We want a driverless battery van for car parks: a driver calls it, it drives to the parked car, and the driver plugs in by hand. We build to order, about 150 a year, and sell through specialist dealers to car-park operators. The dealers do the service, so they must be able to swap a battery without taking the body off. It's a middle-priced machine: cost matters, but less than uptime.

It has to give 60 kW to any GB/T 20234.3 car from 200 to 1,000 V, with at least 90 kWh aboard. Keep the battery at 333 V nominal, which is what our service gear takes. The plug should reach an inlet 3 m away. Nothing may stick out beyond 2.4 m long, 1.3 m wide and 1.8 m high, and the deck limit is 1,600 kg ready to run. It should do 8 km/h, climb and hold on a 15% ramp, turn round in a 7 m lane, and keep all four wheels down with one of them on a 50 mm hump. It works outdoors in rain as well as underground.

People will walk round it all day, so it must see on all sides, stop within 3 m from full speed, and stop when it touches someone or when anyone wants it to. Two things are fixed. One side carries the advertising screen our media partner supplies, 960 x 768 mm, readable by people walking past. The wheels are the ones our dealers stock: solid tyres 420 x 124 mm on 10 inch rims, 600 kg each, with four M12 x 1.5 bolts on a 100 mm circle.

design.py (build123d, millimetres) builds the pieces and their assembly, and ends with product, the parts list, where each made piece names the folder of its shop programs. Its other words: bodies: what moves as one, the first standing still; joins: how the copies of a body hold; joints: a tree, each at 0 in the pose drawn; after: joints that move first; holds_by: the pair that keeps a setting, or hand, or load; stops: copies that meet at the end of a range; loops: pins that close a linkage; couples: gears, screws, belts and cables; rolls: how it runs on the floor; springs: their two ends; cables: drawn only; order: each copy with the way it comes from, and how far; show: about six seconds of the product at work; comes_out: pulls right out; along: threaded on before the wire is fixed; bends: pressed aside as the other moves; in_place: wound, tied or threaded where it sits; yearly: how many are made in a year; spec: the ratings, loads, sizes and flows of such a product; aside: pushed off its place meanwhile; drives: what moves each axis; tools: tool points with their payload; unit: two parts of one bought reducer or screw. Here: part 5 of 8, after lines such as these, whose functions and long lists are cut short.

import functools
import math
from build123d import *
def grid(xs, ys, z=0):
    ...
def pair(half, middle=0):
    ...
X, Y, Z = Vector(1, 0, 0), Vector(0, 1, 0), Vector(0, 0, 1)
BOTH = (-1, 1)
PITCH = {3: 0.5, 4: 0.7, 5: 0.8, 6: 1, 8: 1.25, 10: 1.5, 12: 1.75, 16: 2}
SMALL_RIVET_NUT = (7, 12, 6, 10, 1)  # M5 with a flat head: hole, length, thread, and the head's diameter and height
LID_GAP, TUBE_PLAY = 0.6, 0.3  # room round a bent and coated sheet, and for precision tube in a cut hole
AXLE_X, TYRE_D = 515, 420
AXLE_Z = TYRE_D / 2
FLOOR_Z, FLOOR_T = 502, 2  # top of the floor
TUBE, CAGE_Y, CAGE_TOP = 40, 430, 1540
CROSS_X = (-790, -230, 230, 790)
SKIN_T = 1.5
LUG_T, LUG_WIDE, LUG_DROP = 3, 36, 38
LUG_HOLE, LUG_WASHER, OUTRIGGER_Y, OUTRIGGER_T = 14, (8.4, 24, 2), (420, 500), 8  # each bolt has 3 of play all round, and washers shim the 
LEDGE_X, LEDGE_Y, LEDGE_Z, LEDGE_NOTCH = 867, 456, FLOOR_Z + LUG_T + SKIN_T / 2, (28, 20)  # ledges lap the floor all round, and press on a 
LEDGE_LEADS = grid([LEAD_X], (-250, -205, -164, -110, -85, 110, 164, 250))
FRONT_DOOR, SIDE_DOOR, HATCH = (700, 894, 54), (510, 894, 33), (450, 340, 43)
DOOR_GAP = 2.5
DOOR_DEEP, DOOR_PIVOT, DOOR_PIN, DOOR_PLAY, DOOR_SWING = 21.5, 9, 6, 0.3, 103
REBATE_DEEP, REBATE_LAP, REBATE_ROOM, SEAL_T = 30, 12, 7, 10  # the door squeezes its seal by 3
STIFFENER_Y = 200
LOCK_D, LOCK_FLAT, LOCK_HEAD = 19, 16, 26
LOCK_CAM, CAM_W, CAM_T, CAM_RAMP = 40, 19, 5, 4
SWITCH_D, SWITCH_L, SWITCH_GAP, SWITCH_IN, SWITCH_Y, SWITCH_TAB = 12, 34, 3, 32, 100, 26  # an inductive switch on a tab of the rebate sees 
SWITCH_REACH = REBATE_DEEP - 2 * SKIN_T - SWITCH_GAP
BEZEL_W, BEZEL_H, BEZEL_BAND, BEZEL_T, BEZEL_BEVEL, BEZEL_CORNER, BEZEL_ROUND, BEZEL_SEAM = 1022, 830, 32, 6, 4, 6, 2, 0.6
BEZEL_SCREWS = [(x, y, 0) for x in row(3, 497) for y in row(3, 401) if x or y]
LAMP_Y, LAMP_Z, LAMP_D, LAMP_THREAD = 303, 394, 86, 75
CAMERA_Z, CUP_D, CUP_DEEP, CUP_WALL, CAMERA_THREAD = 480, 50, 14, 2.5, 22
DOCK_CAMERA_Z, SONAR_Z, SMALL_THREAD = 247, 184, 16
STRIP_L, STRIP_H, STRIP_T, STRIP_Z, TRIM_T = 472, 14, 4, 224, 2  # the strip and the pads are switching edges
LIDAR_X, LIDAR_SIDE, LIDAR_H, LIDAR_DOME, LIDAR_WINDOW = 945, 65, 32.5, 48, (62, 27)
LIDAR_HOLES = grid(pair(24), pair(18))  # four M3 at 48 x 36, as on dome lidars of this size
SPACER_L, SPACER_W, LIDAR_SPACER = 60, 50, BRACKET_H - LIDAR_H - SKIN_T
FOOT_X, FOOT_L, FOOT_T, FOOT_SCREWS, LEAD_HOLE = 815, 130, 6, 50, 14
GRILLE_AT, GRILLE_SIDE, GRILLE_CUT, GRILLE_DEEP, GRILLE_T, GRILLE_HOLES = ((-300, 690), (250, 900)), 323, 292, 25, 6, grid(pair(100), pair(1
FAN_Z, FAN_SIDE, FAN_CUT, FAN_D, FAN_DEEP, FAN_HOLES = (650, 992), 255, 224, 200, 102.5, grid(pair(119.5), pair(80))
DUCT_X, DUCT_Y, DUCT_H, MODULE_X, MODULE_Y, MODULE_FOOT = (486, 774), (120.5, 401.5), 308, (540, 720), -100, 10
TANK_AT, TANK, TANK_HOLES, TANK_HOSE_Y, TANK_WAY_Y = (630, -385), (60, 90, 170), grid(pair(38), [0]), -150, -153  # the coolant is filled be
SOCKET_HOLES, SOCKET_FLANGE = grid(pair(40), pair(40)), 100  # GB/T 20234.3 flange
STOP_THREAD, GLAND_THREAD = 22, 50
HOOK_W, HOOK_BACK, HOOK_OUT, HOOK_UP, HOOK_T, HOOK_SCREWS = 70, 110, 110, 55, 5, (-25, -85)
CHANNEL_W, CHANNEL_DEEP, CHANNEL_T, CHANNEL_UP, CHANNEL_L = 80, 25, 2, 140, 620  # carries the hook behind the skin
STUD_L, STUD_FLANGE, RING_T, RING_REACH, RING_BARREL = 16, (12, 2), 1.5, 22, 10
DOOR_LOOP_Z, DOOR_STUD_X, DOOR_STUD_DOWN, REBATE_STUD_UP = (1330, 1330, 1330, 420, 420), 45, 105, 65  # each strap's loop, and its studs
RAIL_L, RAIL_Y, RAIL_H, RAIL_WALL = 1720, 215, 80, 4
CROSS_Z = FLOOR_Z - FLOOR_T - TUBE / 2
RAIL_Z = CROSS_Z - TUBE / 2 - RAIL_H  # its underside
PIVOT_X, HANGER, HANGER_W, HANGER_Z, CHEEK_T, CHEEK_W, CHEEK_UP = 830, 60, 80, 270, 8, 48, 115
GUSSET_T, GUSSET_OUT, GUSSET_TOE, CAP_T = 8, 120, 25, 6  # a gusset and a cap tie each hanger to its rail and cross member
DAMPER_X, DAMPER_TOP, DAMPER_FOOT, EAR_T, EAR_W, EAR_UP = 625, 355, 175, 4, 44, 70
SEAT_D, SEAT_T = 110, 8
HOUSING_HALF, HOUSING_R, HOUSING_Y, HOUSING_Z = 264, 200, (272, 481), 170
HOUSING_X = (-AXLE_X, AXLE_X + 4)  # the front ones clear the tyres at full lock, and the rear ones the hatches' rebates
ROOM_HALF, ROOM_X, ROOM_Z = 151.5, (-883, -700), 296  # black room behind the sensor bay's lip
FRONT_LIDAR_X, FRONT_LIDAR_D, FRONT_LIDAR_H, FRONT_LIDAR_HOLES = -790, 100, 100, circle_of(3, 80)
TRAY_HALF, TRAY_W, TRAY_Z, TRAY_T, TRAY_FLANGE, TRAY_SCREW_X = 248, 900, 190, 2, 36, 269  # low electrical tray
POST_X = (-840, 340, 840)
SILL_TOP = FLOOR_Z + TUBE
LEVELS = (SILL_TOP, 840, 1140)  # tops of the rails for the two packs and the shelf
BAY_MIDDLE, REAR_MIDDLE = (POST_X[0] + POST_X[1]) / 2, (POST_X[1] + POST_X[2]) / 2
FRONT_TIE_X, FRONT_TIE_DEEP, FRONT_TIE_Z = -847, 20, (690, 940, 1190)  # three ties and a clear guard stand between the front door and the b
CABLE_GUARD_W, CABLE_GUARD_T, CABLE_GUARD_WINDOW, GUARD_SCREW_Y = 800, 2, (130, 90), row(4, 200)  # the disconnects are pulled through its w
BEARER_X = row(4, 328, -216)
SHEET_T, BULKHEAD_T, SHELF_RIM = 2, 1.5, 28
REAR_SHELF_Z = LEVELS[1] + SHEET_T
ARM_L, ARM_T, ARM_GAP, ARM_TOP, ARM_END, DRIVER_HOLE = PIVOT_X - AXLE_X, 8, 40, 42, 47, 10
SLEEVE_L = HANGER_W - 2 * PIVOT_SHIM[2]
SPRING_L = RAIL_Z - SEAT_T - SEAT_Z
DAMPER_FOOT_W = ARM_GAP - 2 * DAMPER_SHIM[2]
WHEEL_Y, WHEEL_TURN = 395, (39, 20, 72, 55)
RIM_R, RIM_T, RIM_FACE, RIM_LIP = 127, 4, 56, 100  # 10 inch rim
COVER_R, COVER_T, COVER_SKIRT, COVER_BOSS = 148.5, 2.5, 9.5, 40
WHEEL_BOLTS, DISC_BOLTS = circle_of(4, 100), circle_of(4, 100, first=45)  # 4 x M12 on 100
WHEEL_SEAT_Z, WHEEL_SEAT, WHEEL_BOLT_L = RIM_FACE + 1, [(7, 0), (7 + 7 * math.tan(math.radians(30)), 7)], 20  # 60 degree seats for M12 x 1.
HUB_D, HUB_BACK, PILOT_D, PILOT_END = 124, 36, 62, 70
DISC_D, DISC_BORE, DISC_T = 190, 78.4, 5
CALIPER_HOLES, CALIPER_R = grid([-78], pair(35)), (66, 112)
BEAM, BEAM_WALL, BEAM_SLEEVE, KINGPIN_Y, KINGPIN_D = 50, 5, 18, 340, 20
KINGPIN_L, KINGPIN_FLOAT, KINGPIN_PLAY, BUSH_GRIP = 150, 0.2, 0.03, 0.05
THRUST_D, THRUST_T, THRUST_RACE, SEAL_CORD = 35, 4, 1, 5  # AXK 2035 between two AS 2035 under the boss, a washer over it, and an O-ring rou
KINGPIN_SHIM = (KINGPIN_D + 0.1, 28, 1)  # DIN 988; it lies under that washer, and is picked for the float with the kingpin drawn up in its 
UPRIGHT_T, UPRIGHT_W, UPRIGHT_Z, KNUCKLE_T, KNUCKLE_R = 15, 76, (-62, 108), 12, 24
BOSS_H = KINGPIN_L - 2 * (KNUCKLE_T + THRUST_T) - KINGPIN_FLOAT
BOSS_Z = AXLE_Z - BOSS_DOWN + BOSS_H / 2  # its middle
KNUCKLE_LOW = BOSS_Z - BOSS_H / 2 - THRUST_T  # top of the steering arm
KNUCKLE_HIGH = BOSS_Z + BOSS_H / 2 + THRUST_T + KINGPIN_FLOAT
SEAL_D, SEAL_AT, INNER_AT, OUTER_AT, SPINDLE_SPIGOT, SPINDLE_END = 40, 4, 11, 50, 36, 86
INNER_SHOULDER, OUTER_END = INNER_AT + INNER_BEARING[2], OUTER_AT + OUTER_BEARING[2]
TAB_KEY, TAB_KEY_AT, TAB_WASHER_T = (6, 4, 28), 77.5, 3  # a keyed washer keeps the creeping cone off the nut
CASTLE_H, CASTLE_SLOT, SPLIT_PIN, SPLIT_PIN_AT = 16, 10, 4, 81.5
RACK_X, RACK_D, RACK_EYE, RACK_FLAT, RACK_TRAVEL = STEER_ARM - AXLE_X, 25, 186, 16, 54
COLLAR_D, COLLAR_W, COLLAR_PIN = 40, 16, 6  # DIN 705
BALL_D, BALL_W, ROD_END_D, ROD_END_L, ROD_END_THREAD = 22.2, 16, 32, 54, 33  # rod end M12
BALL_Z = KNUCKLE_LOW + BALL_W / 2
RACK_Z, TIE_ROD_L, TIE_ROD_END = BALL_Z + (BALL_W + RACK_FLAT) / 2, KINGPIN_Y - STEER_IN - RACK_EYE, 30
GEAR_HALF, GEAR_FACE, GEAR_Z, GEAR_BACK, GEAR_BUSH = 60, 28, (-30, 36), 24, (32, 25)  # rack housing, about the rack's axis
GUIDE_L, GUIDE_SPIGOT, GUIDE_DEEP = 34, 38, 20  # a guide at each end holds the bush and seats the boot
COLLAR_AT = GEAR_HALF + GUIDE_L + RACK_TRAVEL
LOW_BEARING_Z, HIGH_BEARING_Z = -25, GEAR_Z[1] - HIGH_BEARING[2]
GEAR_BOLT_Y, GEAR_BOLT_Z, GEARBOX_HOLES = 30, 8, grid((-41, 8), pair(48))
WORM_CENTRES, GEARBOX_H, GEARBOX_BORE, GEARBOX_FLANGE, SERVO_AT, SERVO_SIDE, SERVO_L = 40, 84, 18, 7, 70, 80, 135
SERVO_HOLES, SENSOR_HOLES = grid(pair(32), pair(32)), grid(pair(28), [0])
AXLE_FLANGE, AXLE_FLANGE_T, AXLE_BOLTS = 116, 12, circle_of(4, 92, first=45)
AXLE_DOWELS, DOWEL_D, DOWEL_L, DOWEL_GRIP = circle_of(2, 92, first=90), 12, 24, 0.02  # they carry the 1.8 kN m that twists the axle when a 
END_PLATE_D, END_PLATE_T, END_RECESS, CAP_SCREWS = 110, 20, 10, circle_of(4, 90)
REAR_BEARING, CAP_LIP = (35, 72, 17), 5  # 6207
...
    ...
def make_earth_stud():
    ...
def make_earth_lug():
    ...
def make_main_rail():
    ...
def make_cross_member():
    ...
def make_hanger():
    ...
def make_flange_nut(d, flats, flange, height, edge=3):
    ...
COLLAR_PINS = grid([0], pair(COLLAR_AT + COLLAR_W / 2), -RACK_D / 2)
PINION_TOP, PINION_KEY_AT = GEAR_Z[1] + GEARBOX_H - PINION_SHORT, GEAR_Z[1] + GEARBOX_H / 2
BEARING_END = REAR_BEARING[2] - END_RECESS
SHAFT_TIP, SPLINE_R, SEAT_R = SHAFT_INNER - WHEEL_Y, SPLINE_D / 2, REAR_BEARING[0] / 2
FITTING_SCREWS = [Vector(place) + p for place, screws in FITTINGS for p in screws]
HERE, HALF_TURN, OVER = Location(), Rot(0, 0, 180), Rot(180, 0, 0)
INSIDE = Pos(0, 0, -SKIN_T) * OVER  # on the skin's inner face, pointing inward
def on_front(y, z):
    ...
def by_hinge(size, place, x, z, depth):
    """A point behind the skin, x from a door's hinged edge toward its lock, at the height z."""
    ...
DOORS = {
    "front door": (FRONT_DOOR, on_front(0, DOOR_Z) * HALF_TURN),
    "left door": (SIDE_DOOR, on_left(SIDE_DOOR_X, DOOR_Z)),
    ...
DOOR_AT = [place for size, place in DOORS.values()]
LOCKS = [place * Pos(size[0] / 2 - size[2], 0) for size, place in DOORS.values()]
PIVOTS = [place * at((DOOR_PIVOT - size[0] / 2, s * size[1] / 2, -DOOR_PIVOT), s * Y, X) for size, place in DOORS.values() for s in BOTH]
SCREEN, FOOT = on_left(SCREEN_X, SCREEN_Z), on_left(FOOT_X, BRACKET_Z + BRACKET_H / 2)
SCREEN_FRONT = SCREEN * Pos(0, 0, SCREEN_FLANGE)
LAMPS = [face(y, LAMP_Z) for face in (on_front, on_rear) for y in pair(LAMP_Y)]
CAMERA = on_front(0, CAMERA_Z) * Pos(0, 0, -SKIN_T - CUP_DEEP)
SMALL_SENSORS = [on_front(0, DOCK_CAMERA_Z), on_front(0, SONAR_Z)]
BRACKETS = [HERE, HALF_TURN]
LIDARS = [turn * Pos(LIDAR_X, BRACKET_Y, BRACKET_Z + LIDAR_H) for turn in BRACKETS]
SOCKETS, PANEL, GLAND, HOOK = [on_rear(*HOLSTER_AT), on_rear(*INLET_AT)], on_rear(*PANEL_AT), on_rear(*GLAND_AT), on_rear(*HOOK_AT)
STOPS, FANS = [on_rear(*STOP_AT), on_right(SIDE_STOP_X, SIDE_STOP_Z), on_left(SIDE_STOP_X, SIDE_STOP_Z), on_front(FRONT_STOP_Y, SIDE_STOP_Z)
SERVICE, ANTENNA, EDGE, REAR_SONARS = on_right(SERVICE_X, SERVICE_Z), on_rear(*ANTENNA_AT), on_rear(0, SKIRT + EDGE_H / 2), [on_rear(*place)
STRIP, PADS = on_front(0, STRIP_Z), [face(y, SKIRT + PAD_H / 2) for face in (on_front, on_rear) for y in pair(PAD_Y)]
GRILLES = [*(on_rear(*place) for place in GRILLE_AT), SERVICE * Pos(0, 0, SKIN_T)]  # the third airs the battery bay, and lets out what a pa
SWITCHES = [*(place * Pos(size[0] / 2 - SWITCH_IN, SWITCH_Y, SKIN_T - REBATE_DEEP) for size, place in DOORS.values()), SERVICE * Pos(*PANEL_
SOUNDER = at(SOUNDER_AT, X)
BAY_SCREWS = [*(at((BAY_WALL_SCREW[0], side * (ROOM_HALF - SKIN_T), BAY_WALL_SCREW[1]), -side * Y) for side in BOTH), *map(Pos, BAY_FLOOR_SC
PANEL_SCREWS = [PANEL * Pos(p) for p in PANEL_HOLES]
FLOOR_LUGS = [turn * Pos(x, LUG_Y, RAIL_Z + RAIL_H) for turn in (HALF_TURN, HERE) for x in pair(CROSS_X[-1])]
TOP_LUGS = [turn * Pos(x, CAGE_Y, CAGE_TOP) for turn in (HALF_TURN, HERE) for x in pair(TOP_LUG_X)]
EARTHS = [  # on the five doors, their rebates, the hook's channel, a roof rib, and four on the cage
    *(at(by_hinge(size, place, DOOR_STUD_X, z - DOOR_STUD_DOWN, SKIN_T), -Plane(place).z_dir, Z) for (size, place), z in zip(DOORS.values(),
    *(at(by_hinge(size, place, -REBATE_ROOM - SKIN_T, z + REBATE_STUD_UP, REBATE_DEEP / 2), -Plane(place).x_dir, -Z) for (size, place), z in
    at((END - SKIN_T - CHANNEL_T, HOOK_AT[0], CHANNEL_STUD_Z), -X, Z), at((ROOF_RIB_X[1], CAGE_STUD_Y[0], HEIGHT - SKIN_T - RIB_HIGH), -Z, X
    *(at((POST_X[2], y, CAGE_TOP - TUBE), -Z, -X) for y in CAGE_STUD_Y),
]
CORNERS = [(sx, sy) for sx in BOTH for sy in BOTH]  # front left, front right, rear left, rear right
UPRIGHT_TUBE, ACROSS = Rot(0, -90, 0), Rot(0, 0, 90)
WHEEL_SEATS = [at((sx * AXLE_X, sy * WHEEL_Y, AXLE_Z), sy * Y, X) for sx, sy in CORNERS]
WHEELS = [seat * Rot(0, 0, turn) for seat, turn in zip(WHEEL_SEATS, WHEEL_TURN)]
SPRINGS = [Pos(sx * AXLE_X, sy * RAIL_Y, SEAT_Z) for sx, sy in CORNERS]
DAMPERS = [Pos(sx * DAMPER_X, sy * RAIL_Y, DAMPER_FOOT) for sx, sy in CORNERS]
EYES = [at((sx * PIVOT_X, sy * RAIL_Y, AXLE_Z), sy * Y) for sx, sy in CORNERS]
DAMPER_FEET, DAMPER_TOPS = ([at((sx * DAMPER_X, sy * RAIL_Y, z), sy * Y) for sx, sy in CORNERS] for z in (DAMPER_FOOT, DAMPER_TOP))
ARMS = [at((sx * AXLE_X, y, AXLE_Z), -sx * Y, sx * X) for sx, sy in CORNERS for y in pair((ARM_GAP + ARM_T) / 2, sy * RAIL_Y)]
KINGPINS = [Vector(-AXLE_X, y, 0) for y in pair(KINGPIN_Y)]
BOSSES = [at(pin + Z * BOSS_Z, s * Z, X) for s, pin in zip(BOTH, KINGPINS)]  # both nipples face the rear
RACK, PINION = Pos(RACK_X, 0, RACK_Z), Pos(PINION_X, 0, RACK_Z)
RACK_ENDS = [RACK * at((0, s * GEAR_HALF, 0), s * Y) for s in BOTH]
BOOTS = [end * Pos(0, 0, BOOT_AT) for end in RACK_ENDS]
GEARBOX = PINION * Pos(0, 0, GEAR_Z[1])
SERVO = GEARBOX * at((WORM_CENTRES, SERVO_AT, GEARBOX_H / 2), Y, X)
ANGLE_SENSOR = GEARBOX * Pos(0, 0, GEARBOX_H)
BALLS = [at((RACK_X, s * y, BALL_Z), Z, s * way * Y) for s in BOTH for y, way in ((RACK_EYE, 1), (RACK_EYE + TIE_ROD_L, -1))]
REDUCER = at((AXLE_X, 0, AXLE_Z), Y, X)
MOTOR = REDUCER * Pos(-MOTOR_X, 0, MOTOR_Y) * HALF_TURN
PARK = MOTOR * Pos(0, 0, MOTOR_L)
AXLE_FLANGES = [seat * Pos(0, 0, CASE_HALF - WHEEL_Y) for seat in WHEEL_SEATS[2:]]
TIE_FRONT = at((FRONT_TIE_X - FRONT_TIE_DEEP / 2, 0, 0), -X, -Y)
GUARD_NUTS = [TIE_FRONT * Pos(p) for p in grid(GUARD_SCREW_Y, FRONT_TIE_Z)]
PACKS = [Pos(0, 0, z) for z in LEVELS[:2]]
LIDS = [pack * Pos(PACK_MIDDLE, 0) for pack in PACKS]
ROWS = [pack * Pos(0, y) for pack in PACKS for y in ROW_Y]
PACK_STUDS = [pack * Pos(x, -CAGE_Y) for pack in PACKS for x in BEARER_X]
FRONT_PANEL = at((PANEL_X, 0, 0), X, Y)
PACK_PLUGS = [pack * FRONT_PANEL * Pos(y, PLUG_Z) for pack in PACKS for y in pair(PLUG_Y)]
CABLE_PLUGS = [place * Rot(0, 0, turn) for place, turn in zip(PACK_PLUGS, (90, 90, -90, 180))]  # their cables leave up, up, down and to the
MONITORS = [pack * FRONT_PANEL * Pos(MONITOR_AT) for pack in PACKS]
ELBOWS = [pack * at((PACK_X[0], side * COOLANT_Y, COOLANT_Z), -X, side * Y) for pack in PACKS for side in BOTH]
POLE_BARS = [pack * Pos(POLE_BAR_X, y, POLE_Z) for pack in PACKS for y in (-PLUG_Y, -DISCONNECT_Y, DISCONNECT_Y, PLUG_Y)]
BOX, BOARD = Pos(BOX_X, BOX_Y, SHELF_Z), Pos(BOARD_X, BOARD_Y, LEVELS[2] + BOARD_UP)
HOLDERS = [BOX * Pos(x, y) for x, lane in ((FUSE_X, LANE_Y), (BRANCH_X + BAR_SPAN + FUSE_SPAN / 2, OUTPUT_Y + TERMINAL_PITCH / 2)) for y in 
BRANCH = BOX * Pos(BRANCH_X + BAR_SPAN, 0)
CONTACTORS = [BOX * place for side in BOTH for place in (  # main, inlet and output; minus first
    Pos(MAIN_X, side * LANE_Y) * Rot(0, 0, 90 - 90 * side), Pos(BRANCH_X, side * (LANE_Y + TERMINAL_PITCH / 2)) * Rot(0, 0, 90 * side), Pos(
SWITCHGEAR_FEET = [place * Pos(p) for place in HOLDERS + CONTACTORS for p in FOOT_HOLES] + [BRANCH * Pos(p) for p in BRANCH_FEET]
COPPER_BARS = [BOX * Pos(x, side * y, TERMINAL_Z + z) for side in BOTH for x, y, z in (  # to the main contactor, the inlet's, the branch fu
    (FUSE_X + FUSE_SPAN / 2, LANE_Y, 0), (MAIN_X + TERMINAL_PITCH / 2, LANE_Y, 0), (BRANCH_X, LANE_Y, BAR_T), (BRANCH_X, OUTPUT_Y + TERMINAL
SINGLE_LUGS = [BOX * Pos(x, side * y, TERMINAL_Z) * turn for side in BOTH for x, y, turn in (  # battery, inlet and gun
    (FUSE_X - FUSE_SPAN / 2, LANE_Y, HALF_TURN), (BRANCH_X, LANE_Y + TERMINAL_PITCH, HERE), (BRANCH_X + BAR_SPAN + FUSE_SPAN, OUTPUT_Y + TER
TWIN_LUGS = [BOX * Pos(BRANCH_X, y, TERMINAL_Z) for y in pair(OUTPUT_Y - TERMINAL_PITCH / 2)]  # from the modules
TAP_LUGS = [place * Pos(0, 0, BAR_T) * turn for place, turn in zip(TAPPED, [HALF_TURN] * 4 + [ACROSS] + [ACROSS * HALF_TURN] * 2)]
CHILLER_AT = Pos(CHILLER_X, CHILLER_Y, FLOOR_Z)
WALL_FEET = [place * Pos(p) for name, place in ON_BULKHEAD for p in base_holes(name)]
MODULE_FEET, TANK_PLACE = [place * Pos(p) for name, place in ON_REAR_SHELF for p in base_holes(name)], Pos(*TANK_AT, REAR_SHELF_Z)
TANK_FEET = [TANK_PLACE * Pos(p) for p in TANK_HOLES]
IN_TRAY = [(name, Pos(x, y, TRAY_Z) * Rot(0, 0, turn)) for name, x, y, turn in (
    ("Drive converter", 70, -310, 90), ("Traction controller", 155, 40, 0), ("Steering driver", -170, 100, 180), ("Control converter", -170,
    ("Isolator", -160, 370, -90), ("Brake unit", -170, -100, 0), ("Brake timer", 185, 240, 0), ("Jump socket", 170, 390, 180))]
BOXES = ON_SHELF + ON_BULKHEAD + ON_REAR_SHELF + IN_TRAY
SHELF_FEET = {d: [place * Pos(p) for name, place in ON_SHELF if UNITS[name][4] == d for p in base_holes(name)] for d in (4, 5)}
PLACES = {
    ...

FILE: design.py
    "Front stiffener": [DOOR_AT[0] * Pos(0, y, -SKIN_T) for y in pair(STIFFENER_Y)],
    "Side stiffener": [place * Pos(0, STIFFENER_Y, -SKIN_T) for place in DOOR_AT[1:3]],
    "Hinge washer": [pivot * Pos(0, 0, 0.05) for pivot in PIVOTS if Plane(pivot).z_dir.Z < 0],
    "Hinge nut": [pivot * Pos(0, 0, DOOR_GAP + SKIN_T) for pivot in PIVOTS],
    "Hinge pin": [pivot * Pos(0, 0, DOOR_GAP + SKIN_T + 6.5) for pivot in PIVOTS],
    "Lock barrel": LOCKS, "Lock plug": LOCKS, "Lock cam": LOCKS, "Lock nut": [lock * INSIDE for lock in LOCKS],
    "Cam washer": [lock * Pos(0, 0, -REBATE_DEEP - CAM_T - 0.1) * OVER for lock in LOCKS],
    "Cam screw": [lock * Pos(0, 0, -REBATE_DEEP - CAM_T - 1.1) * OVER for lock in LOCKS],
    "Switch bracket": SWITCHES[-1:], "Door switch": SWITCHES, "Switch nut": [switch * side for switch in SWITCHES for side in (HERE, INSIDE)],
    # Screen
    "Bezel": [SCREEN_FRONT], "Screen pane": [SCREEN_FRONT], "Screen case": [SCREEN_FRONT], "Screen face": [SCREEN_FRONT],
    "Bezel screw": [SCREEN_FRONT * Pos(x, y, BEZEL_T) for x, y, z in BEZEL_SCREWS], "Bezel nut": [SCREEN * Pos(p) * INSIDE * Rot(0, 0, 90 * (p[1] == 0)) for p in BEZEL_SCREWS],
    # Lamps, sensors and trim
    "Lamp housing": LAMPS, "Lamp ring": LAMPS, "Lamp lens": LAMPS, "Lamp nut": [lamp * INSIDE for lamp in LAMPS],
    "Camera": [CAMERA], "Camera nut": [CAMERA * Pos(0, 0, -CUP_WALL) * OVER],
    "Docking camera": SMALL_SENSORS[:1], "Sonar": SMALL_SENSORS[1:], "Sensor nut": [place * INSIDE for place in (*SMALL_SENSORS, *REAR_SONARS, ANTENNA)],
    "Front strip": [STRIP],
    "Corner trim": [on_front(0, 0) * Pos(0, 0, TRIM_T / 2) * Rot(0, turn, 0) for turn in (0, 180)],
    "Corner pad": PADS,
    "Bracket wall": BRACKETS, "Bracket top": BRACKETS, "Bracket bottom": BRACKETS,
    "Bracket foot": [turn * FOOT for turn in BRACKETS],
    "Grommet": [*(turn * FOOT for turn in BRACKETS), at((ROOM_X[1], 0, ROOM_Z + 25), X), *(Pos(x, y, LEDGE_Z + SKIN_T / 2) for x, y, z in LEDGE_LEADS)],
    "Bracket screw": [turn * FOOT * Pos(x, 0) * INSIDE for turn in BRACKETS for x in pair(FOOT_SCREWS)],
    "Lidar spacer": LIDARS, "Lidar body": LIDARS, "Lidar collar": LIDARS, "Lidar dome": LIDARS,
    "Lidar screw": [lidar * Pos(x, y, LIDAR_SPACER + SKIN_T) for lidar in LIDARS for x, y, z in LIDAR_HOLES],
    # Rear fittings
    "Holster": SOCKETS[:1], "Inlet": SOCKETS[1:], "Inlet cap": SOCKETS[1:], "Gun": SOCKETS[:1], "Gun latch": SOCKETS[:1],
    "Socket screw": [socket * Pos(p) for socket in SOCKETS for p in SOCKET_HOLES],
    "Touch panel": [PANEL], "Panel screw": PANEL_SCREWS, "Antenna": [ANTENNA], "Rear sonar": REAR_SONARS, "Safety edge": [EDGE],
    "Fan": FANS, "Fan nut": [fan * Pos(p) * INSIDE for fan in FANS for p in FAN_HOLES], "Fan screw": [fan * Pos(x, y, GRILLE_T) for fan in FANS for x, y, z in FAN_HOLES],
    "Grille": GRILLES, "Grille nut": [grille * Pos(p) * INSIDE for grille in GRILLES for p in GRILLE_HOLES], "Grille screw": [grille * Pos(x, y, GRILLE_T) for grille in GRILLES for x, y, z in GRILLE_HOLES],
    "Stop body": STOPS, "Stop head": STOPS, "Stop nut": [place * INSIDE for place in STOPS],
    "Gland": [GLAND], "Gland channel": [GLAND], "Gland nut": [GLAND * Pos(0, 0, -CHANNEL_T) * INSIDE],
    "Cable hook": [HOOK], "Hook channel": [HOOK],
    "Hook nut": [HOOK * Pos(0, y, -CHANNEL_T) * INSIDE for y in HOOK_SCREWS],
    "Hook screw": [HOOK * Pos(0, y, HOOK_T) for y in HOOK_SCREWS],
    # Ladder frame
    "Main rail": [Pos(0, y, RAIL_Z + RAIL_H / 2) for y in pair(RAIL_Y)],
    "Cross member": [Pos(x, 0, CROSS_Z) * ACROSS for x in CROSS_X],
    "Outrigger": FLOOR_LUGS,
    "Hanger": [Pos(sx * PIVOT_X, sy * RAIL_Y, (RAIL_Z + HANGER_Z) / 2) * UPRIGHT_TUBE for sx, sy in CORNERS],
    "Hanger cheek": [at((sx * PIVOT_X, y, AXLE_Z), -Y, X) for sx, sy in CORNERS for y in pair((HANGER_W + CHEEK_T) / 2, sy * RAIL_Y)],
    "Hanger gusset": [at((sx * (PIVOT_X - (HANGER + GUSSET_T) / 2), sy * RAIL_Y, 0), sy * X, sy * Y) for sx, sy in CORNERS],
    "Rail cap": [at((sx * RAIL_L / 2, sy * RAIL_Y, (RAIL_Z + RAIL_H + HANGER_Z) / 2), sx * X, Y) for sx, sy in CORNERS],
    "Damper lug": [at((sx * DAMPER_X, y, DAMPER_TOP), -Y, X) for sx, sy in CORNERS for y in pair((TUBE + EAR_T) / 2, sy * RAIL_Y)],
    "Upper seat": [Pos(sx * AXLE_X, sy * RAIL_Y, RAIL_Z - SEAT_T) * OVER for sx, sy in CORNERS],
    "Floor": [Pos(0, 0, FLOOR_Z)], "Floor seal": [Pos(0, 0, FLOOR_Z)],
    "Wheel housing": [Pos(p) for p in grid(HOUSING_X, pair(sum(HOUSING_Y) / 2))],
    "Sensor room": [HERE], "Sensor floor": [HERE],
    "Front lidar": [Pos(FRONT_LIDAR_X, 0, ROOM_Z)],
    "Front lidar screw": [Pos(FRONT_LIDAR_X + x, y, ROOM_Z - SHEET_T) * OVER for x, y, z in FRONT_LIDAR_HOLES],
    "Bay screw": BAY_SCREWS, "Bay nut": [screw * Pos(0, 0, -t) * OVER for screw, t in zip(BAY_SCREWS, (SKIN_T, SKIN_T, SHEET_T, SHEET_T))],
    "Sounder": [SOUNDER], "Sounder nut": [SOUNDER * INSIDE],
    "Low tray": [HERE],
    "Tray screw": [Pos(p) * OVER for p in grid(pair(TRAY_SCREW_X), pair(RAIL_Y), RAIL_Z - TRAY_T)],
    "Frame nut M8": [Pos(p) * OVER for y in pair(RAIL_Y) for p in grid(pair(TRAY_SCREW_X), [y], RAIL_Z)],
    "Frame nut M10": [Pos(p) for p in grid(CROSS_X, pair(CAGE_Y), FLOOR_Z - FLOOR_T)],
    # Cage
    "Cage nut M8": TOP_LUGS,
    "Cage nut M10": [Pos(x, y, z) for y in pair(CAGE_Y) for z in LEVELS for x in BEARER_X],
    "Sill": [Pos(0, y, SILL_TOP - TUBE / 2) for y in pair(CAGE_Y)],
    "Sill sleeve": [Pos(x, y, FLOOR_Z) for y in pair(CAGE_Y) for x in CROSS_X],

    "Post": [Pos(x, y, (SILL_TOP + CAGE_TOP - TUBE) / 2) * UPRIGHT_TUBE for y in pair(CAGE_Y) for x in POST_X],
    "Top rail": [Pos(0, y, CAGE_TOP - TUBE / 2) for y in pair(CAGE_Y)],
    "Top tie": [Pos(x, 0, CAGE_TOP - TUBE / 2) * ACROSS for x in POST_X],
    "Front tie": [TIE_FRONT * Pos(0, z, -FRONT_TIE_DEEP / 2) for z in FRONT_TIE_Z], "Cable guard": [TIE_FRONT * Pos(0, 0, SMALL_RIVET_NUT[-1] + CABLE_GUARD_T / 2) * Rot(0, turn, 0) for turn in (0, 180)],
    "Guard nut": GUARD_NUTS, "Guard screw": [nut * Pos(0, 0, SMALL_RIVET_NUT[-1] + CABLE_GUARD_T) for nut in GUARD_NUTS],
    "Pack rail": [Pos(BAY_MIDDLE, y, z - TUBE / 2) for y in pair(CAGE_Y) for z in LEVELS[1:]],
    "Rear rail": [Pos(REAR_MIDDLE, y, LEVELS[1] - TUBE / 2) for y in pair(CAGE_Y)],
    "Runner": [Pos(x, 0, z - TUBE / 2) * ACROSS for z in LEVELS[:2] for x in BEARER_X[1:3]],
    "Hose grommet": [*(at((x + s * TUBE / 2, y, SILL_TOP - TUBE / 2), s * X) for x in BEARER_X[1:3] for y in HOSE_Y for s in BOTH), Pos(TANK_AT[0], TANK_WAY_Y, REAR_SHELF_Z)],
    "Rear shelf": [HERE], "Duct": [Pos(sum(DUCT_X) / 2, sum(DUCT_Y) / 2, REAR_SHELF_Z) * Rot(0, 0, turn) for turn in (0, 180)],
    "Duct inlet": [at((0, DUCT_Y[0] + SKIN_T, REAR_SHELF_Z), -Y, X)], "Duct outlet": [at((0, DUCT_Y[1], REAR_SHELF_Z), -Y, X)],
    "Bulkhead": [at((POST_X[1], 0, 0), X, Y)],
    "Cage bolt": [Pos(p) for p in grid(CROSS_X, pair(CAGE_Y), SILL_TOP)],
    "Lug shim": TOP_LUGS,
    "Lug washer": [*(lug * Pos(0, 0, -OUTRIGGER_T) * OVER for lug in FLOOR_LUGS), *(lug * Pos(0, 0, LUG_T + LUG_WASHER[2]) for lug in TOP_LUGS)],
    "Lug screw": [lug * Pos(0, 0, -OUTRIGGER_T - LUG_WASHER[2]) * OVER for lug in FLOOR_LUGS],
    "Top lug screw": [lug * Pos(0, 0, LUG_T + 2 * LUG_WASHER[2]) for lug in TOP_LUGS],
    # Suspension
    "Front arm": ARMS[:4], "Rear arm": ARMS[4:],
    "Arm eye": EYES, "Arm bush": EYES, "Arm bush sleeve": EYES,
    "Pivot shim": [eye * turn * Pos(0, 0, SLEEVE_L / 2) for eye in EYES for turn in (HERE, OVER)],
    "Pivot bolt": [eye * Pos(0, 0, HANGER_W / 2 + CHEEK_T) for eye in EYES],
    "Pivot nut": [eye * OVER * Pos(0, 0, HANGER_W / 2 + CHEEK_T) for eye in EYES],
    "Lower seat": SPRINGS, "Front spring": SPRINGS[:2], "Rear spring": SPRINGS[2:], "Lower stop": SPRINGS,
    "Upper stop": [spring * Pos(0, 0, SPRING_L) * OVER for spring in SPRINGS],
    "Damper tube": DAMPERS, "Damper rod": DAMPERS,
    "Damper shim": [eye * turn * Pos(0, 0, DAMPER_FOOT_W / 2) for eye in DAMPER_FEET for turn in (HERE, OVER)],
    "Damper foot bolt": [eye * Pos(0, 0, ARM_GAP / 2 + ARM_T) for eye in DAMPER_FEET],
    "Damper foot nut": [eye * OVER * Pos(0, 0, ARM_GAP / 2 + ARM_T) for eye in DAMPER_FEET],
    "Damper top bolt": [eye * Pos(0, 0, TUBE / 2 + EAR_T) for eye in DAMPER_TOPS],
    "Damper top nut": [eye * OVER * Pos(0, 0, TUBE / 2 + EAR_T) for eye in DAMPER_TOPS],
    # Wheels and brakes
    "Tyre": WHEELS, "Rim": WHEELS, "Brake disc": WHEELS, "Parking caliper": WHEEL_SEATS[:2], "Caliper": WHEEL_SEATS[2:],
    "Wheel cover": [wheel * Pos(0, 0, RIM_LIP) for wheel in WHEELS],
    "Petal": [wheel * Pos(0, 0, RIM_LIP + COVER_T) * Rot(0, 0, 90 * k) for wheel in WHEELS for k in range(4)],
    "Wheel bolt": [wheel * Pos(x, y, WHEEL_SEAT_Z) for wheel in WHEELS for x, y, z in WHEEL_BOLTS],
    "Disc screw": [wheel * Pos(x, y, HUB_BACK - DISC_T) * OVER for wheel in WHEELS for x, y, z in DISC_BOLTS],
    "Front caliper bolt": [seat * Pos(x, y, -UPRIGHT_T) * OVER for seat in WHEEL_SEATS[:2] for x, y, z in CALIPER_HOLES],
    "Rear caliper bolt": [seat * Pos(x, y, -END_PLATE_T) * OVER for seat in WHEEL_SEATS[2:] for x, y, z in CALIPER_HOLES],
    # Front axle
    "Front beam": [Pos(-AXLE_X, 0, AXLE_Z) * ACROSS],
    "Kingpin boss": BOSSES, "Grease nipple": [boss * at((BEAM / 2, 0, 0), X) for boss in BOSSES],
    "Kingpin bush": [boss * turn * Pos(0, 0, BOSS_H / 2) for boss in BOSSES for turn in (OVER, HERE)],
    "Thrust race": [Pos(pin + Z * KNUCKLE_LOW) for pin in KINGPINS], "Thrust bearing": [Pos(pin + Z * (KNUCKLE_LOW + THRUST_RACE)) for pin in KINGPINS],
    "Kingpin shim": [Pos(pin + Z * (BOSS_Z + BOSS_H / 2)) for pin in KINGPINS], "Thrust washer": [Pos(pin + Z * (BOSS_Z + BOSS_H / 2 + KINGPIN_SHIM[2])) for pin in KINGPINS],
    "Kingpin seal": [Pos(pin + Z * z) for pin in KINGPINS for z in (KNUCKLE_LOW + THRUST_T / 2, KNUCKLE_HIGH - (THRUST_T + KINGPIN_FLOAT) / 2)],
    "Kingpin": [Pos(pin + Z * (KNUCKLE_HIGH + KNUCKLE_T)) for pin in KINGPINS],
    "Kingpin nut": [at(pin + Z * (KNUCKLE_LOW - KNUCKLE_T), -Z) for pin in KINGPINS],
    "Upright": [WHEEL_SEATS[0], WHEEL_SEATS[1] * Pos(0, 0, -UPRIGHT_T) * OVER], "Spindle": WHEEL_SEATS[:2],
    "Knuckle ear": [at(pin + Z * (KNUCKLE_HIGH + KNUCKLE_T / 2), s * Z, X) for s, pin in zip(BOTH, KINGPINS)],
    "Steering arm": [at(pin + Z * (KNUCKLE_LOW - KNUCKLE_T / 2), s * Z, X) for s, pin in zip(BOTH, KINGPINS)],
    "Front hub": WHEELS[:2], "Hub seal": WHEELS[:2], "Hub cap": WHEELS[:2],
    "Inner cup": [wheel * Pos(0, 0, INNER_SHOULDER) * OVER for wheel in WHEELS[:2]],
    "Inner cone": [seat * Pos(0, 0, INNER_SHOULDER) * OVER for seat in WHEEL_SEATS[:2]],
    "Outer cup": [wheel * Pos(0, 0, OUTER_AT) for wheel in WHEELS[:2]],
    "Outer cone": [seat * Pos(0, 0, OUTER_AT) for seat in WHEEL_SEATS[:2]],
    "Tab washer": [seat * Pos(0, 0, OUTER_END) for seat in WHEEL_SEATS[:2]],
    "Spindle nut": [seat * Pos(0, 0, OUTER_END + TAB_WASHER_T) for seat in WHEEL_SEATS[:2]],
    "Split pin": [seat * at((0, 15, SPLIT_PIN_AT), Y, Z) for seat in WHEEL_SEATS[:2]],
    # Steering gear
    "Rack housing": [PINION], "Gear cap": [PINION * Pos(0, 0, GEAR_Z[0])], "Rack": [RACK], "Pinion": [PINION],
    "Rack guide": RACK_ENDS, "Rack boot": BOOTS, "Rack bush": [end * Pos(0, 0, GUIDE_L) * OVER for end in RACK_ENDS],
    "Rack collar": [RACK * at((0, s * COLLAR_AT, 0), s * Y, X) for s in BOTH],
    "Collar pin": [RACK * Pos(x, y, COLLAR_D / 2) for x, y, z in COLLAR_PINS],
    "Low bearing outer": [PINION * Pos(0, 0, LOW_BEARING_Z)], "Low bearing inner": [PINION * Pos(0, 0, LOW_BEARING_Z)],
    "High bearing outer": [PINION * Pos(0, 0, HIGH_BEARING_Z)], "High bearing inner": [PINION * Pos(0, 0, HIGH_BEARING_Z)],
    "Pinion key": [PINION * Pos(GEARBOX_BORE / 2 - KEY_SUNK * PINION_KEY[1], 0, PINION_KEY_AT)],
    "Beam sleeve": [at((BEAM / 2 - AXLE_X, y, RACK_Z + GEAR_BOLT_Z), -X) for y in pair(GEAR_BOLT_Y)],
    "Gear bolt": [at((-AXLE_X - BEAM / 2, y, RACK_Z + GEAR_BOLT_Z), -X) for y in pair(GEAR_BOLT_Y)],
    "Steering gearbox": [GEARBOX], "Worm wheel": [GEARBOX], "Worm": [SERVO], "Servo": [SERVO], "Servo rotor": [SERVO],
    "Gearbox screw": [GEARBOX * Pos(x, y, GEARBOX_FLANGE) for x, y, z in GEARBOX_HOLES],
    "Servo screw": [SERVO * Pos(x, y, 8) for x, y, z in SERVO_HOLES],
    "Angle sensor": [ANGLE_SENSOR], "Sensor magnet": [ANGLE_SENSOR], "Sensor screw": [ANGLE_SENSOR * Pos(x, y, 3) for x, y, z in SENSOR_HOLES],
    "Tie rod": [at((RACK_X, s * (RACK_EYE + TIE_ROD_L / 2), BALL_Z), Y) for s in BOTH],
    "Rod end": BALLS, "Rod ball": BALLS,
    "Jam nut": [ball * at((TIE_ROD_END, 0, 0), -X, Y) for ball in BALLS],
    "Ball bolt": [ball * Pos(0, 0, BALL_W / 2 + over) for ball, over in zip(BALLS, (RACK_FLAT, 0) * 2)],
    "Ball nut": [ball * OVER * Pos(0, 0, BALL_W / 2 + under) for ball, under in zip(BALLS, (0, KNUCKLE_T) * 2)],
    # Rear axle
    "Reducer": [REDUCER], "Crown wheel": [REDUCER], "Lay gear": [REDUCER * Pos(-LAY_X, 0)], "Input pinion": [MOTOR],
    "Side gear": [wheel * Pos(0, 0, -WHEEL_Y) for wheel in WHEELS[2:]],
    "Axle tube": [seat * Pos(0, 0, -END_PLATE_T) for seat in WHEEL_SEATS[2:]],
    "Axle flange": AXLE_FLANGES, "Axle end": WHEEL_SEATS[2:], "Bearing cap": WHEEL_SEATS[2:],
    "Axle bolt": [flange * Pos(x, y, AXLE_FLANGE_T) for flange in AXLE_FLANGES for x, y, z in AXLE_BOLTS],
    "Axle dowel": [flange * Pos(p) for flange in AXLE_FLANGES for p in AXLE_DOWELS],
    "Cap screw": [seat * Pos(x, y, BEARING_END + CAP_LIP) for seat in WHEEL_SEATS[2:] for x, y, z in CAP_SCREWS],
    "Rear bearing outer": [seat * Pos(0, 0, -END_RECESS) for seat in WHEEL_SEATS[2:]],
    "Rear bearing inner": [wheel * Pos(0, 0, -END_RECESS) for wheel in WHEELS[2:]],
    "Half shaft": WHEELS[2:], "Rear hub": WHEELS[2:],
    "Hub key": [wheel * Pos(SEAT_R - KEY_SUNK * HUB_KEY[1], 0, HUB_KEY_AT) for wheel in WHEELS[2:]],
    "Hub nut": [wheel * Pos(0, 0, PILOT_END) for wheel in WHEELS[2:]],
    "Traction motor": [MOTOR], "Traction rotor": [MOTOR], "Parking brake": [PARK], "Parking disc": [PARK],
    "Motor screw": [MOTOR * Pos(x, y, 12) for x, y, z in MOTOR_HOLES],
    "Park screw": [PARK * Pos(x, y, PARK_L) for x, y, z in PARK_HOLES],
    "Motor encoder": [PARK * Pos(0, 0, PARK_L)], "Encoder magnet": [PARK * Pos(0, 0, PARK_L)], "Encoder screw": [PARK * Pos(x, y, PARK_L + 3) for x, y, z in ENCODER_HOLES],
    # Battery packs
    "Pack tray": PACKS, "Pack lid": LIDS, "Lid gasket": LIDS, "Cold plate": PACKS,
    "Lid liner": LIDS, "Lid pad": [pack * Pos(0, y) for pack in PACKS for y in pair(LID_PAD_Y)],
    "Row pad": [place * Pos(x, 0, CELL_Z) for place in ROWS for x in PAD_X],
    "Relief valve": [pack * FRONT_PANEL * Pos(*VALVE_AT, -PACK_T) * OVER for pack in PACKS], "Valve nut": [pack * FRONT_PANEL * Pos(VALVE_AT) for pack in PACKS],
    "End bearer": [pack * Pos(x, 0) for pack in PACKS for x in BEARER_X[::3]],
    "Middle bearer": [pack * Pos(x, 0) for pack in PACKS for x in BEARER_X[1:3]],
    "Pack front": [pack * at((PACK_X[0], 0, 0), X, Y) for pack in PACKS],
    "Pack back": [pack * at((PACK_X[1], 0, 0), -X, -Y) for pack in PACKS],
    "Cell": [place * Pos(x, 0, CELL_Z) for place in ROWS for x in CELL_X],
    "End plate": [place * Pos(x, 0, CELL_Z) for place in ROWS for x in BEARER_X[::3]],
    "Strap": [place * Pos(ROW_X, 0, z) for place in ROWS for z in STRAP_Z],
    "Cell link": [place * Pos(x, (-1) ** (k + n) * POLE_Y, POLE_Z) for k, place in enumerate(ROWS) for n, x in enumerate(CELL_X[:-1])],
    "Row link": [place * Pos(CELL_X[-1], POLE_Y, POLE_Z) * ACROSS for place in ROWS[::2]],
    "Row bolt": [pack * Pos(p) for pack in PACKS for p in grid(BEARER_X[::3], ROW_BOLTS, END_TOP)],
    "Pole bar": POLE_BARS, "Pole washer": [bar * Pos(0, 0, LINK_T) for bar in POLE_BARS], "Pole disc": [bar * Pos(0, 0, LINK_T + LUG_WASHER[2]) for bar in POLE_BARS],
    "Pole screw": [bar * Pos(0, 0, LINK_T + LUG_WASHER[2] + POLE_DISC[2]) for bar in POLE_BARS],
    "Pack socket": PACK_PLUGS, "Pack plug": CABLE_PLUGS, "Disconnect": [pack * FRONT_PANEL * Pos(0, PLUG_Z) for pack in PACKS],
    "Cell monitor": MONITORS, "Extinguisher": [pack * FRONT_PANEL * Pos(EXTINGUISHER_AT) for pack in PACKS], "Elbow": ELBOWS,
    "Fitting screw": [pack * FRONT_PANEL * Pos(p - Z * PACK_T) * OVER for pack in PACKS for p in FITTING_SCREWS],
    "Lid nut": [pack * Pos(x, y, z - PACK_T) for pack in PACKS for x, y, z in LID_SCREWS],
    "Lid screw": [pack * Pos(x, y, LID_Z + LID_T) for pack in PACKS for x, y, z in LID_SCREWS],
    "Pack bolt": [pack * Pos(x, CAGE_Y, BEARER_T) for pack in PACKS for x in BEARER_X],
    "Pack stud": PACK_STUDS, "Stud bolt": [stud * Pos(0, 0, PACK_STUD_H) for stud in PACK_STUDS],
    # Shelf, high-voltage box and bought boxes
    "Top shelf": [HERE], "Shelf bolt": [Pos(p) for p in grid(BEARER_X, pair(CAGE_Y), SHELF_Z)],
    "Box wall": [BOX * HALF_TURN, BOX], "Box lid": [BOX],
    "Box nut": [BOX * at((x, side * (BOX_W / 2 - BOX_T), BOX_H - BOX_LID / 2), -side * Y) for x in pair(BOX_SCREW_X) for side in BOTH],
    "Box screw": [BOX * at((x, side * (BOX_W / 2 + LID_GAP + BOX_T), BOX_H - BOX_LID / 2), side * Y) for x in pair(BOX_SCREW_X) for side in BOTH],
    "Front gland": [BOX * at((BOX_T - BOX_L / 2, 0, GLAND_Z), X, Y)], "Rear gland": [BOX * at((BOX_L / 2 - BOX_T - GUARD_T, 0, GLAND_Z), X, Y)],
    "Shunt": HOLDERS[::2], "Main fuse": HOLDERS[1:2], "Output fuse": HOLDERS[3:], "Branch fuses": [BRANCH], "Contactor": CONTACTORS, "Copper bar": COPPER_BARS,
    "Cable lug": SINGLE_LUGS, "Twin lug": TWIN_LUGS, "Tap lug": TAP_LUGS,
    "Terminal screw": [*(place * Pos(0, 0, BAR_T) for place in [*SINGLE_LUGS, *COPPER_BARS[1::4], *(COPPER_BARS[k] * Pos(BAR_SPAN, 0) for k in (0, 2, 3, 6, 7))]),
                       *(lug * Pos(0, 0, TAP_T) for lug in TAP_LUGS), *(bar * Pos(0, 0, BAR_T) for bar in COPPER_BARS[2::4])],
    "Switchgear screw": [foot * Pos(0, 0, FOOT_H) for foot in SWITCHGEAR_FEET],
    **{f"Shelf screw M{d}": [foot * Pos(0, 0, UNIT_FOOT) for foot in feet] for d, feet in SHELF_FEET.items()},
    **{f"Shelf nut M{d}": [foot * Pos(0, 0, -SHEET_T) * OVER for foot in feet] for d, feet in ((4, SHELF_FEET[4]), (5, SHELF_FEET[5] + SWITCHGEAR_FEET))},
    "Wall screw": [foot * Pos(0, 0, UNIT_FOOT) for foot in WALL_FEET], "Wall nut": [foot * Pos(0, 0, -BULKHEAD_T) * OVER for foot in WALL_FEET],
    "Vehicle board": [BOARD], "Standoff": [BOARD * Pos(x, y, -BOARD_UP) for x, y, z in BOARD_HOLES], "Board screw": [BOARD * Pos(x, y, BOARD_T) for x, y, z in BOARD_HOLES],
    **{unit: [place for name, place in BOXES if name == unit] for unit in UNITS},
    **{f"Unit screw M{d}": [place * Pos(x, y, -SHEET_T) * OVER for name, place in IN_TRAY if UNITS[name][4] == d for x, y, z in base_holes(name)] for d in (4, 5, 6)},
    "Chiller": [CHILLER_AT], "Chiller screw": [CHILLER_AT * Pos(x, y, 3) for x, y, z in CHILLER_FEET], "Chiller nut": [CHILLER_AT * Pos(x, y, -FLOOR_T) * OVER for x, y, z in CHILLER_FEET],
    "Tank": [TANK_PLACE], "Tank screw": [foot * Pos(0, 0, UNIT_FOOT) for foot in TANK_FEET], "Tank nut": [foot * Pos(0, 0, -SHEET_T) * OVER for foot in TANK_FEET],
    "Module screw": [foot * Pos(0, 0, UNIT_FOOT) for foot in MODULE_FEET], "Module nut": [foot * Pos(0, 0, -SHEET_T) * OVER for foot in MODULE_FEET],
    "Floor gland": [Pos(SHAFT_X, 0, FLOOR_Z) * ACROSS], "Slot guard": [at((POST_X[1] + BULKHEAD_T / 2, y, z), X, Y) for y, z in BULKHEAD_WAYS],
}


def placed(name, piece):
    return [place * piece for place in PLACES[name]]


def every(*names):
    """All copies of these pieces."""
    return [f"{name}-{k + 1}" for name in names for k in range(len(PLACES[name]))]


def share(k, count, *names):
    """The k-th of count equal shares of the copies of these pieces: those of one wheel, door or pack."""
    return [copy for name in names for n, copy in enumerate(every(name)) if n * count // len(PLACES[name]) == k]


def joined(how, copies, bases):
    """Joins the copies, in equal shares, to the bases."""
    return [[copy, bases[k * len(bases) // len(copies)], how] for k, copy in enumerate(copies)]


def place_of(copy):
    name, _, number = copy.rpartition("-")
    return PLACES[name][int(number) - 1]


def axis_of(place):
    return Plane(place).z_dir


def put(copies, way=None, travel=100):
    return {"put": copies, **({"from": way, "travel": travel} if way else {})}


def along_axis(copies, travel=60, sign=1):
    """Steps that bring each copy in along its own z axis; those that come the same way go in together."""
    ways = {}
    for copy in copies:
        ways.setdefault(tuple(round(sign * v, 4) for v in axis_of(place_of(copy))), []).append(copy)
    return [put(same, way, travel) for way, same in ways.items()]


def group(name, *steps):
    return {"group": name, "steps": list(steps)}


def made(name, material, finish, **more):
    return {name: {"folder": name.lower().replace(" ", "_"), "material": material, "finish": finish, **more}}


def bought(name, sold_as, material, finish, grams, *threads, **more):
    return {name: {"bought": sold_as, "material": material, "finish": finish, "grams": grams, **({"threads": list(threads)} if threads else {}), **more}}


def tapped(d, starts, way, depth, pitch=None, male=False):
    return [{"male": male, "d": d, "pitch": pitch or PITCH[d], "from": start, "to": Vector(start) + way * depth} for start in starts]


def threaded(d, z0, z1, pitch=None, male=True):
    return tapped(d, [(0, 0, z0)], Z, z1 - z0, pitch, male)[0]


def hinge(name, on, moves, point, axis, **more):
    return {"name": name, "type": "hinge", "on": on, "moves": moves, "at": point, "axis": axis, **more}


def lead(d, finish, start, end, *steps, on=None):
    """A cable between two sockets. A step gives the axes along which it runs to its next corner, and that corner's place on them, or the end's if there is none.
    on is the moving body that it ends on, and the number of its corners that move with it."""
    corners, goal = [start.position], dict(zip("xyz", end.position))
    for step in steps:
        axes, *values = [step] if isinstance(step, str) else step
        corners.append(Vector(*{**dict(zip("xyz", corners[-1])), **dict(zip(axes, values or map(goal.get, axes)))}.values()))
    corners.append(end.position)
    ways = [(b - a).normalized() for a, b in zip(corners, corners[1:])]
    body, count = on or ("frame", 0)
    through = [["frame", corners[0], ways[0]]]
    for k, (corner, before, after) in enumerate(zip(corners[1:], ways, ways[1:])):
        reach, carrier = BEND * d * math.tan(math.radians(before.get_angle(after)) / 2), body if k >= len(steps) - count else "frame"
        through += [[carrier, corner - before * reach, before], [carrier, corner + after * reach, after]]
    return {"d": d, "finish": finish, "through": through + [[body, corners[-1], ways[-1]]]}


def carried(body, cable):
    return {**cable, "through": [[body, point, way] for carrier, point, way in cable["through"]]}


def slack(fixed, moving):
    """Two runs of one cable, with a free bow between them."""
    return {**fixed, "through": fixed["through"] + moving["through"]}


def brake_clip(k, inset=0):
    return at((BRAKE_CLIP[0], BOTH[k] * (BRAKE_CLIP[1] - inset), BRAKE_CLIP[2]), X)

def kingpin_run(k, d, finish, plug, inset=0):
    """The end of a hose or lead, which comes down over a kingpin and turns with its knuckle."""
    top = Pos(-AXLE_X, BOTH[k] * (KINGPIN_Y - inset), KINGPIN_RUN[0])
    return carried(f"{SIDES[k]} knuckle", lead(d, finish, top, plug, ("z", KINGPIN_RUN[1]), "x", "z"))


def socket(name, k, copy=0):
    return PLACES[name][copy] * unit_sockets(name)[k]


def behind(place, depth, x=0, y=0):
    return place * Pos(x, y, -depth) * OVER


def plug_end(k):
    return CABLE_PLUGS[k] * at((PLUG_BARREL[1], 0, CABLE_X - PANEL_X), X)


def door_switch(k):
    return behind(SWITCHES[k], SWITCH_L - SWITCH_REACH)


def terminal(k):
    """J1 to J5 lie along the board's left edge, J6 to J10 along its right."""
    side = -1 if k <= 5 else 1
    return BOARD * at((BOARD_PLUG_X[(k - 1) % 5], side * (BOARD_W / 2 - 1), BOARD_T + 4), side * Y)


def barrel(lug, y=0):
    return lug * at((LUG_REACH, y, GLAND_Z - TERMINAL_Z), X)


def tap(k):
    return TAP_LUGS[k] * at((TAP_REACH, 0, 4), X)


def ring(k):
    return EARTHS[k] * at((RING_REACH, 0, STUD_FLANGE[1] + RING_BARREL / 2 + 0.5), X)


def door_strap(k, door):
    """It rises beside the hinge, where the swing hardly draws on it, and loops round the rebate."""
    size, place = DOORS[door]
    loop = ["frame", by_hinge(size, place, DOOR_PIVOT, DOOR_LOOP_Z[k], REBATE_DEEP + 15), -Plane(place).x_dir]
    return {"d": 4, "finish": EARTH, "through": [[door, ring(k).position, Z], loop, ["frame", ring(k + len(DOORS)).position, Z]]}


if __name__ == "__main__":
    assembly = Compound(children=[
        *placed("Left skin", make_left_skin()),  # Left skin
        *placed("Right skin", make_right_skin()),  # Right skin
        *placed("Arch lip", make_arch_lip()),  # Arch lip
        *placed("Bay lip", make_bay_lip()),  # Bay lip
        *placed("Camera cup", make_camera_cup()),  # Camera cup
        *placed("Floor lug", make_floor_lug()),  # Floor lug
        *placed("Top lug", make_top_lug()),  # Top lug
        *placed("Front ledge", make_front_ledge()),  # Front ledge
        *placed("Side ledge", make_side_ledge()),  # Side ledge
        *placed("Left ledge", make_left_ledge()),  # Left ledge
        *placed("Right ledge", make_right_ledge()),  # Right ledge
        *placed("Rear ledge", make_rear_ledge()),  # Rear ledge
        *placed("Hatch ledge", make_hatch_ledge()),  # Hatch ledge
        *placed("Skin rib", make_roof_rib()),  # Skin rib
        *placed("Service panel", make_service_panel()),  # Service panel
        *placed("Service nut", make_fastener("Service nut")),  # Service nut
        *placed("Service screw", make_fastener("Service screw")),  # Service screw
        *placed("Earth stud", make_earth_stud()),  # Earth stud
        *placed("Earth lug", make_earth_lug()),  # Earth lug
        *placed("Earth nut", make_flange_nut(6, 10, 14.2, 6, 1.1)),  # Earth nut
        *placed("Roof plate", make_roof_plate()),  # Roof plate
        *placed("Roof rim", make_roof_rim()),  # Roof rim
        *placed("Roof seal", make_roof_seal()),  # Roof seal
        *placed("Roof rib", make_roof_rib()),  # Roof rib
        *placed("Roof nut", make_fastener("Roof nut")),  # Roof nut
        *placed("Roof screw", make_fastener("Roof screw")),  # Roof screw
        *placed("Front door", make_front_door()),  # Front door
        *placed("Side door", make_side_door()),  # Side door
        *placed("Door mat", make_door_mat()),  # Door mat
        *placed("Fan door", make_fan_door()),  # Fan door
        *placed("Hatch", make_hatch()),  # Hatch
        *placed("Front rebate", make_front_rebate()),  # Front rebate
        *placed("Side rebate", make_side_rebate()),  # Side rebate
        *placed("Hatch rebate", make_hatch_rebate()),  # Hatch rebate
        *placed("Front seal", make_seal(*FRONT_DOOR)),  # Front seal
        *placed("Side seal", make_seal(*SIDE_DOOR)),  # Side seal
        *placed("Hatch seal", make_seal(*HATCH)),  # Hatch seal
        *placed("Front stiffener", make_front_stiffener()),  # Front stiffener
        *placed("Side stiffener", make_side_stiffener()),  # Side stiffener
        *placed("Hinge washer", make_ring(DOOR_PIN + 0.4, 12, DOOR_GAP - 0.1)),  # Hinge washer
        *placed("Hinge nut", make_nut(8, 14, 6.5)),  # Hinge nut
        *placed("Switch bracket", make_switch_bracket()),  # Switch bracket
        *placed("Door switch", make_door_switch()),  # Door switch
        *placed("Switch nut", make_nut(SWITCH_D, 17, 4)),  # Switch nut
        *placed("Hinge pin", make_hinge_pin()),  # Hinge pin
        *placed("Lock barrel", make_lock_barrel()),  # Lock barrel
        *placed("Lock plug", make_lock_plug()),  # Lock plug
        *placed("Lock cam", make_lock_cam()),  # Lock cam
        *placed("Lock nut", make_nut(LOCK_D, 22, 3)),  # Lock nut
        *placed("Cam washer", make_ring(4.3, 14, 1)),  # Cam washer
        *placed("Cam screw", make_fastener("Cam screw")),  # Cam screw
        *placed("Bezel", make_bezel()),  # Bezel
        *placed("Screen pane", make_screen_pane()),  # Screen pane
        *placed("Screen case", make_screen_case()),  # Screen case
        *placed("Screen face", make_screen_face()),  # Screen face
        *placed("Bezel screw", make_fastener("Bezel screw")),  # Bezel screw
        *placed("Bezel nut", make_nut(8, 14, 6.5)),  # Bezel nut
        *placed("Lamp housing", make_lamp_housing()),  # Lamp housing
        *placed("Lamp ring", make_ring(LAMP_D - 22, LAMP_D - 6, 2, 1)),  # Lamp ring
        *placed("Lamp lens", make_lamp_lens()),  # Lamp lens
        *placed("Lamp nut", make_ring(LAMP_THREAD, LAMP_D, 8)),  # Lamp nut
        *placed("Camera", make_camera()),  # Camera
        *placed("Camera nut", make_nut(CAMERA_THREAD, 27, 5)),  # Camera nut
        *placed("Docking camera", make_docking_camera()),  # Docking camera
        *placed("Sonar", make_sonar()),  # Sonar
        *placed("Sensor nut", make_nut(SMALL_THREAD, 20, 4)),  # Sensor nut
        *placed("Front strip", make_front_strip()),  # Front strip
        *placed("Corner trim", make_corner_trim()),  # Corner trim
        *placed("Corner pad", make_corner_pad()),  # Corner pad
        *placed("Bracket wall", make_bracket_wall()),  # Bracket wall
        *placed("Bracket top", make_bracket_top()),  # Bracket top
        *placed("Bracket bottom", make_bracket_bottom()),  # Bracket bottom
        *placed("Bracket foot", make_bracket_foot()),  # Bracket foot
        *placed("Grommet", make_grommet()),  # Grommet
        *placed("Bracket screw", make_fastener("Bracket screw")),  # Bracket screw
        *placed("Lidar spacer", make_lidar_spacer()),  # Lidar spacer
        *placed("Lidar body", make_lidar_body()),  # Lidar body
        *placed("Lidar collar", make_ring(30, LIDAR_DOME + 8, 7, -LIDAR_H - 7)),  # Lidar collar
        *placed("Lidar dome", make_lidar_dome()),  # Lidar dome
        *placed("Lidar screw", make_fastener("Lidar screw")),  # Lidar screw
        *placed("Holster", make_socket(contacts=False)),  # Holster
        *placed("Inlet", make_socket(contacts=True)),  # Inlet
        *placed("Gun", make_gun()),  # Gun
        *placed("Gun latch", make_gun_latch()),  # Gun latch
        *placed("Inlet cap", make_inlet_cap()),  # Inlet cap
        *placed("Socket screw", make_fastener("Socket screw")),  # Socket screw
        *placed("Touch panel", make_touch_panel()),  # Touch panel
        *placed("Fan", make_fan()),  # Fan
        *placed("Fan nut", make_fastener("Fan nut")),  # Fan nut
        *placed("Fan screw", make_fastener("Fan screw")),  # Fan screw
        *placed("Grille", make_grille()),  # Grille
        *placed("Grille nut", make_fastener("Grille nut")),  # Grille nut
        *placed("Grille screw", make_fastener("Grille screw")),  # Grille screw
        *placed("Antenna", make_antenna()),  # Antenna
        *placed("Rear sonar", make_sonar()),  # Rear sonar
        *placed("Safety edge", make_safety_edge()),  # Safety edge
        *placed("Panel screw", make_fastener("Panel screw")),  # Panel screw
        *placed("Stop body", make_stop_body()),  # Stop body
        *placed("Stop head", make_stop_head()),  # Stop head
        *placed("Stop nut", make_ring(STOP_THREAD, 29, 6)),  # Stop nut
        *placed("Gland", make_gland()),  # Gland
        *placed("Gland channel", make_gland_channel()),  # Gland channel
        *placed("Gland nut", make_nut(GLAND_THREAD, 60, 10)),  # Gland nut
        *placed("Cable hook", make_cable_hook()),  # Cable hook
        *placed("Hook channel", make_hook_channel()),  # Hook channel
        *placed("Hook nut", make_fastener("Hook nut")),  # Hook nut
        *placed("Hook screw", make_fastener("Hook screw")),  # Hook screw
        *placed("Main rail", make_main_rail()),  # Main rail
        *placed("Cross member", make_cross_member()),  # Cross member
        *placed("Hanger", make_hanger()),  # Hanger
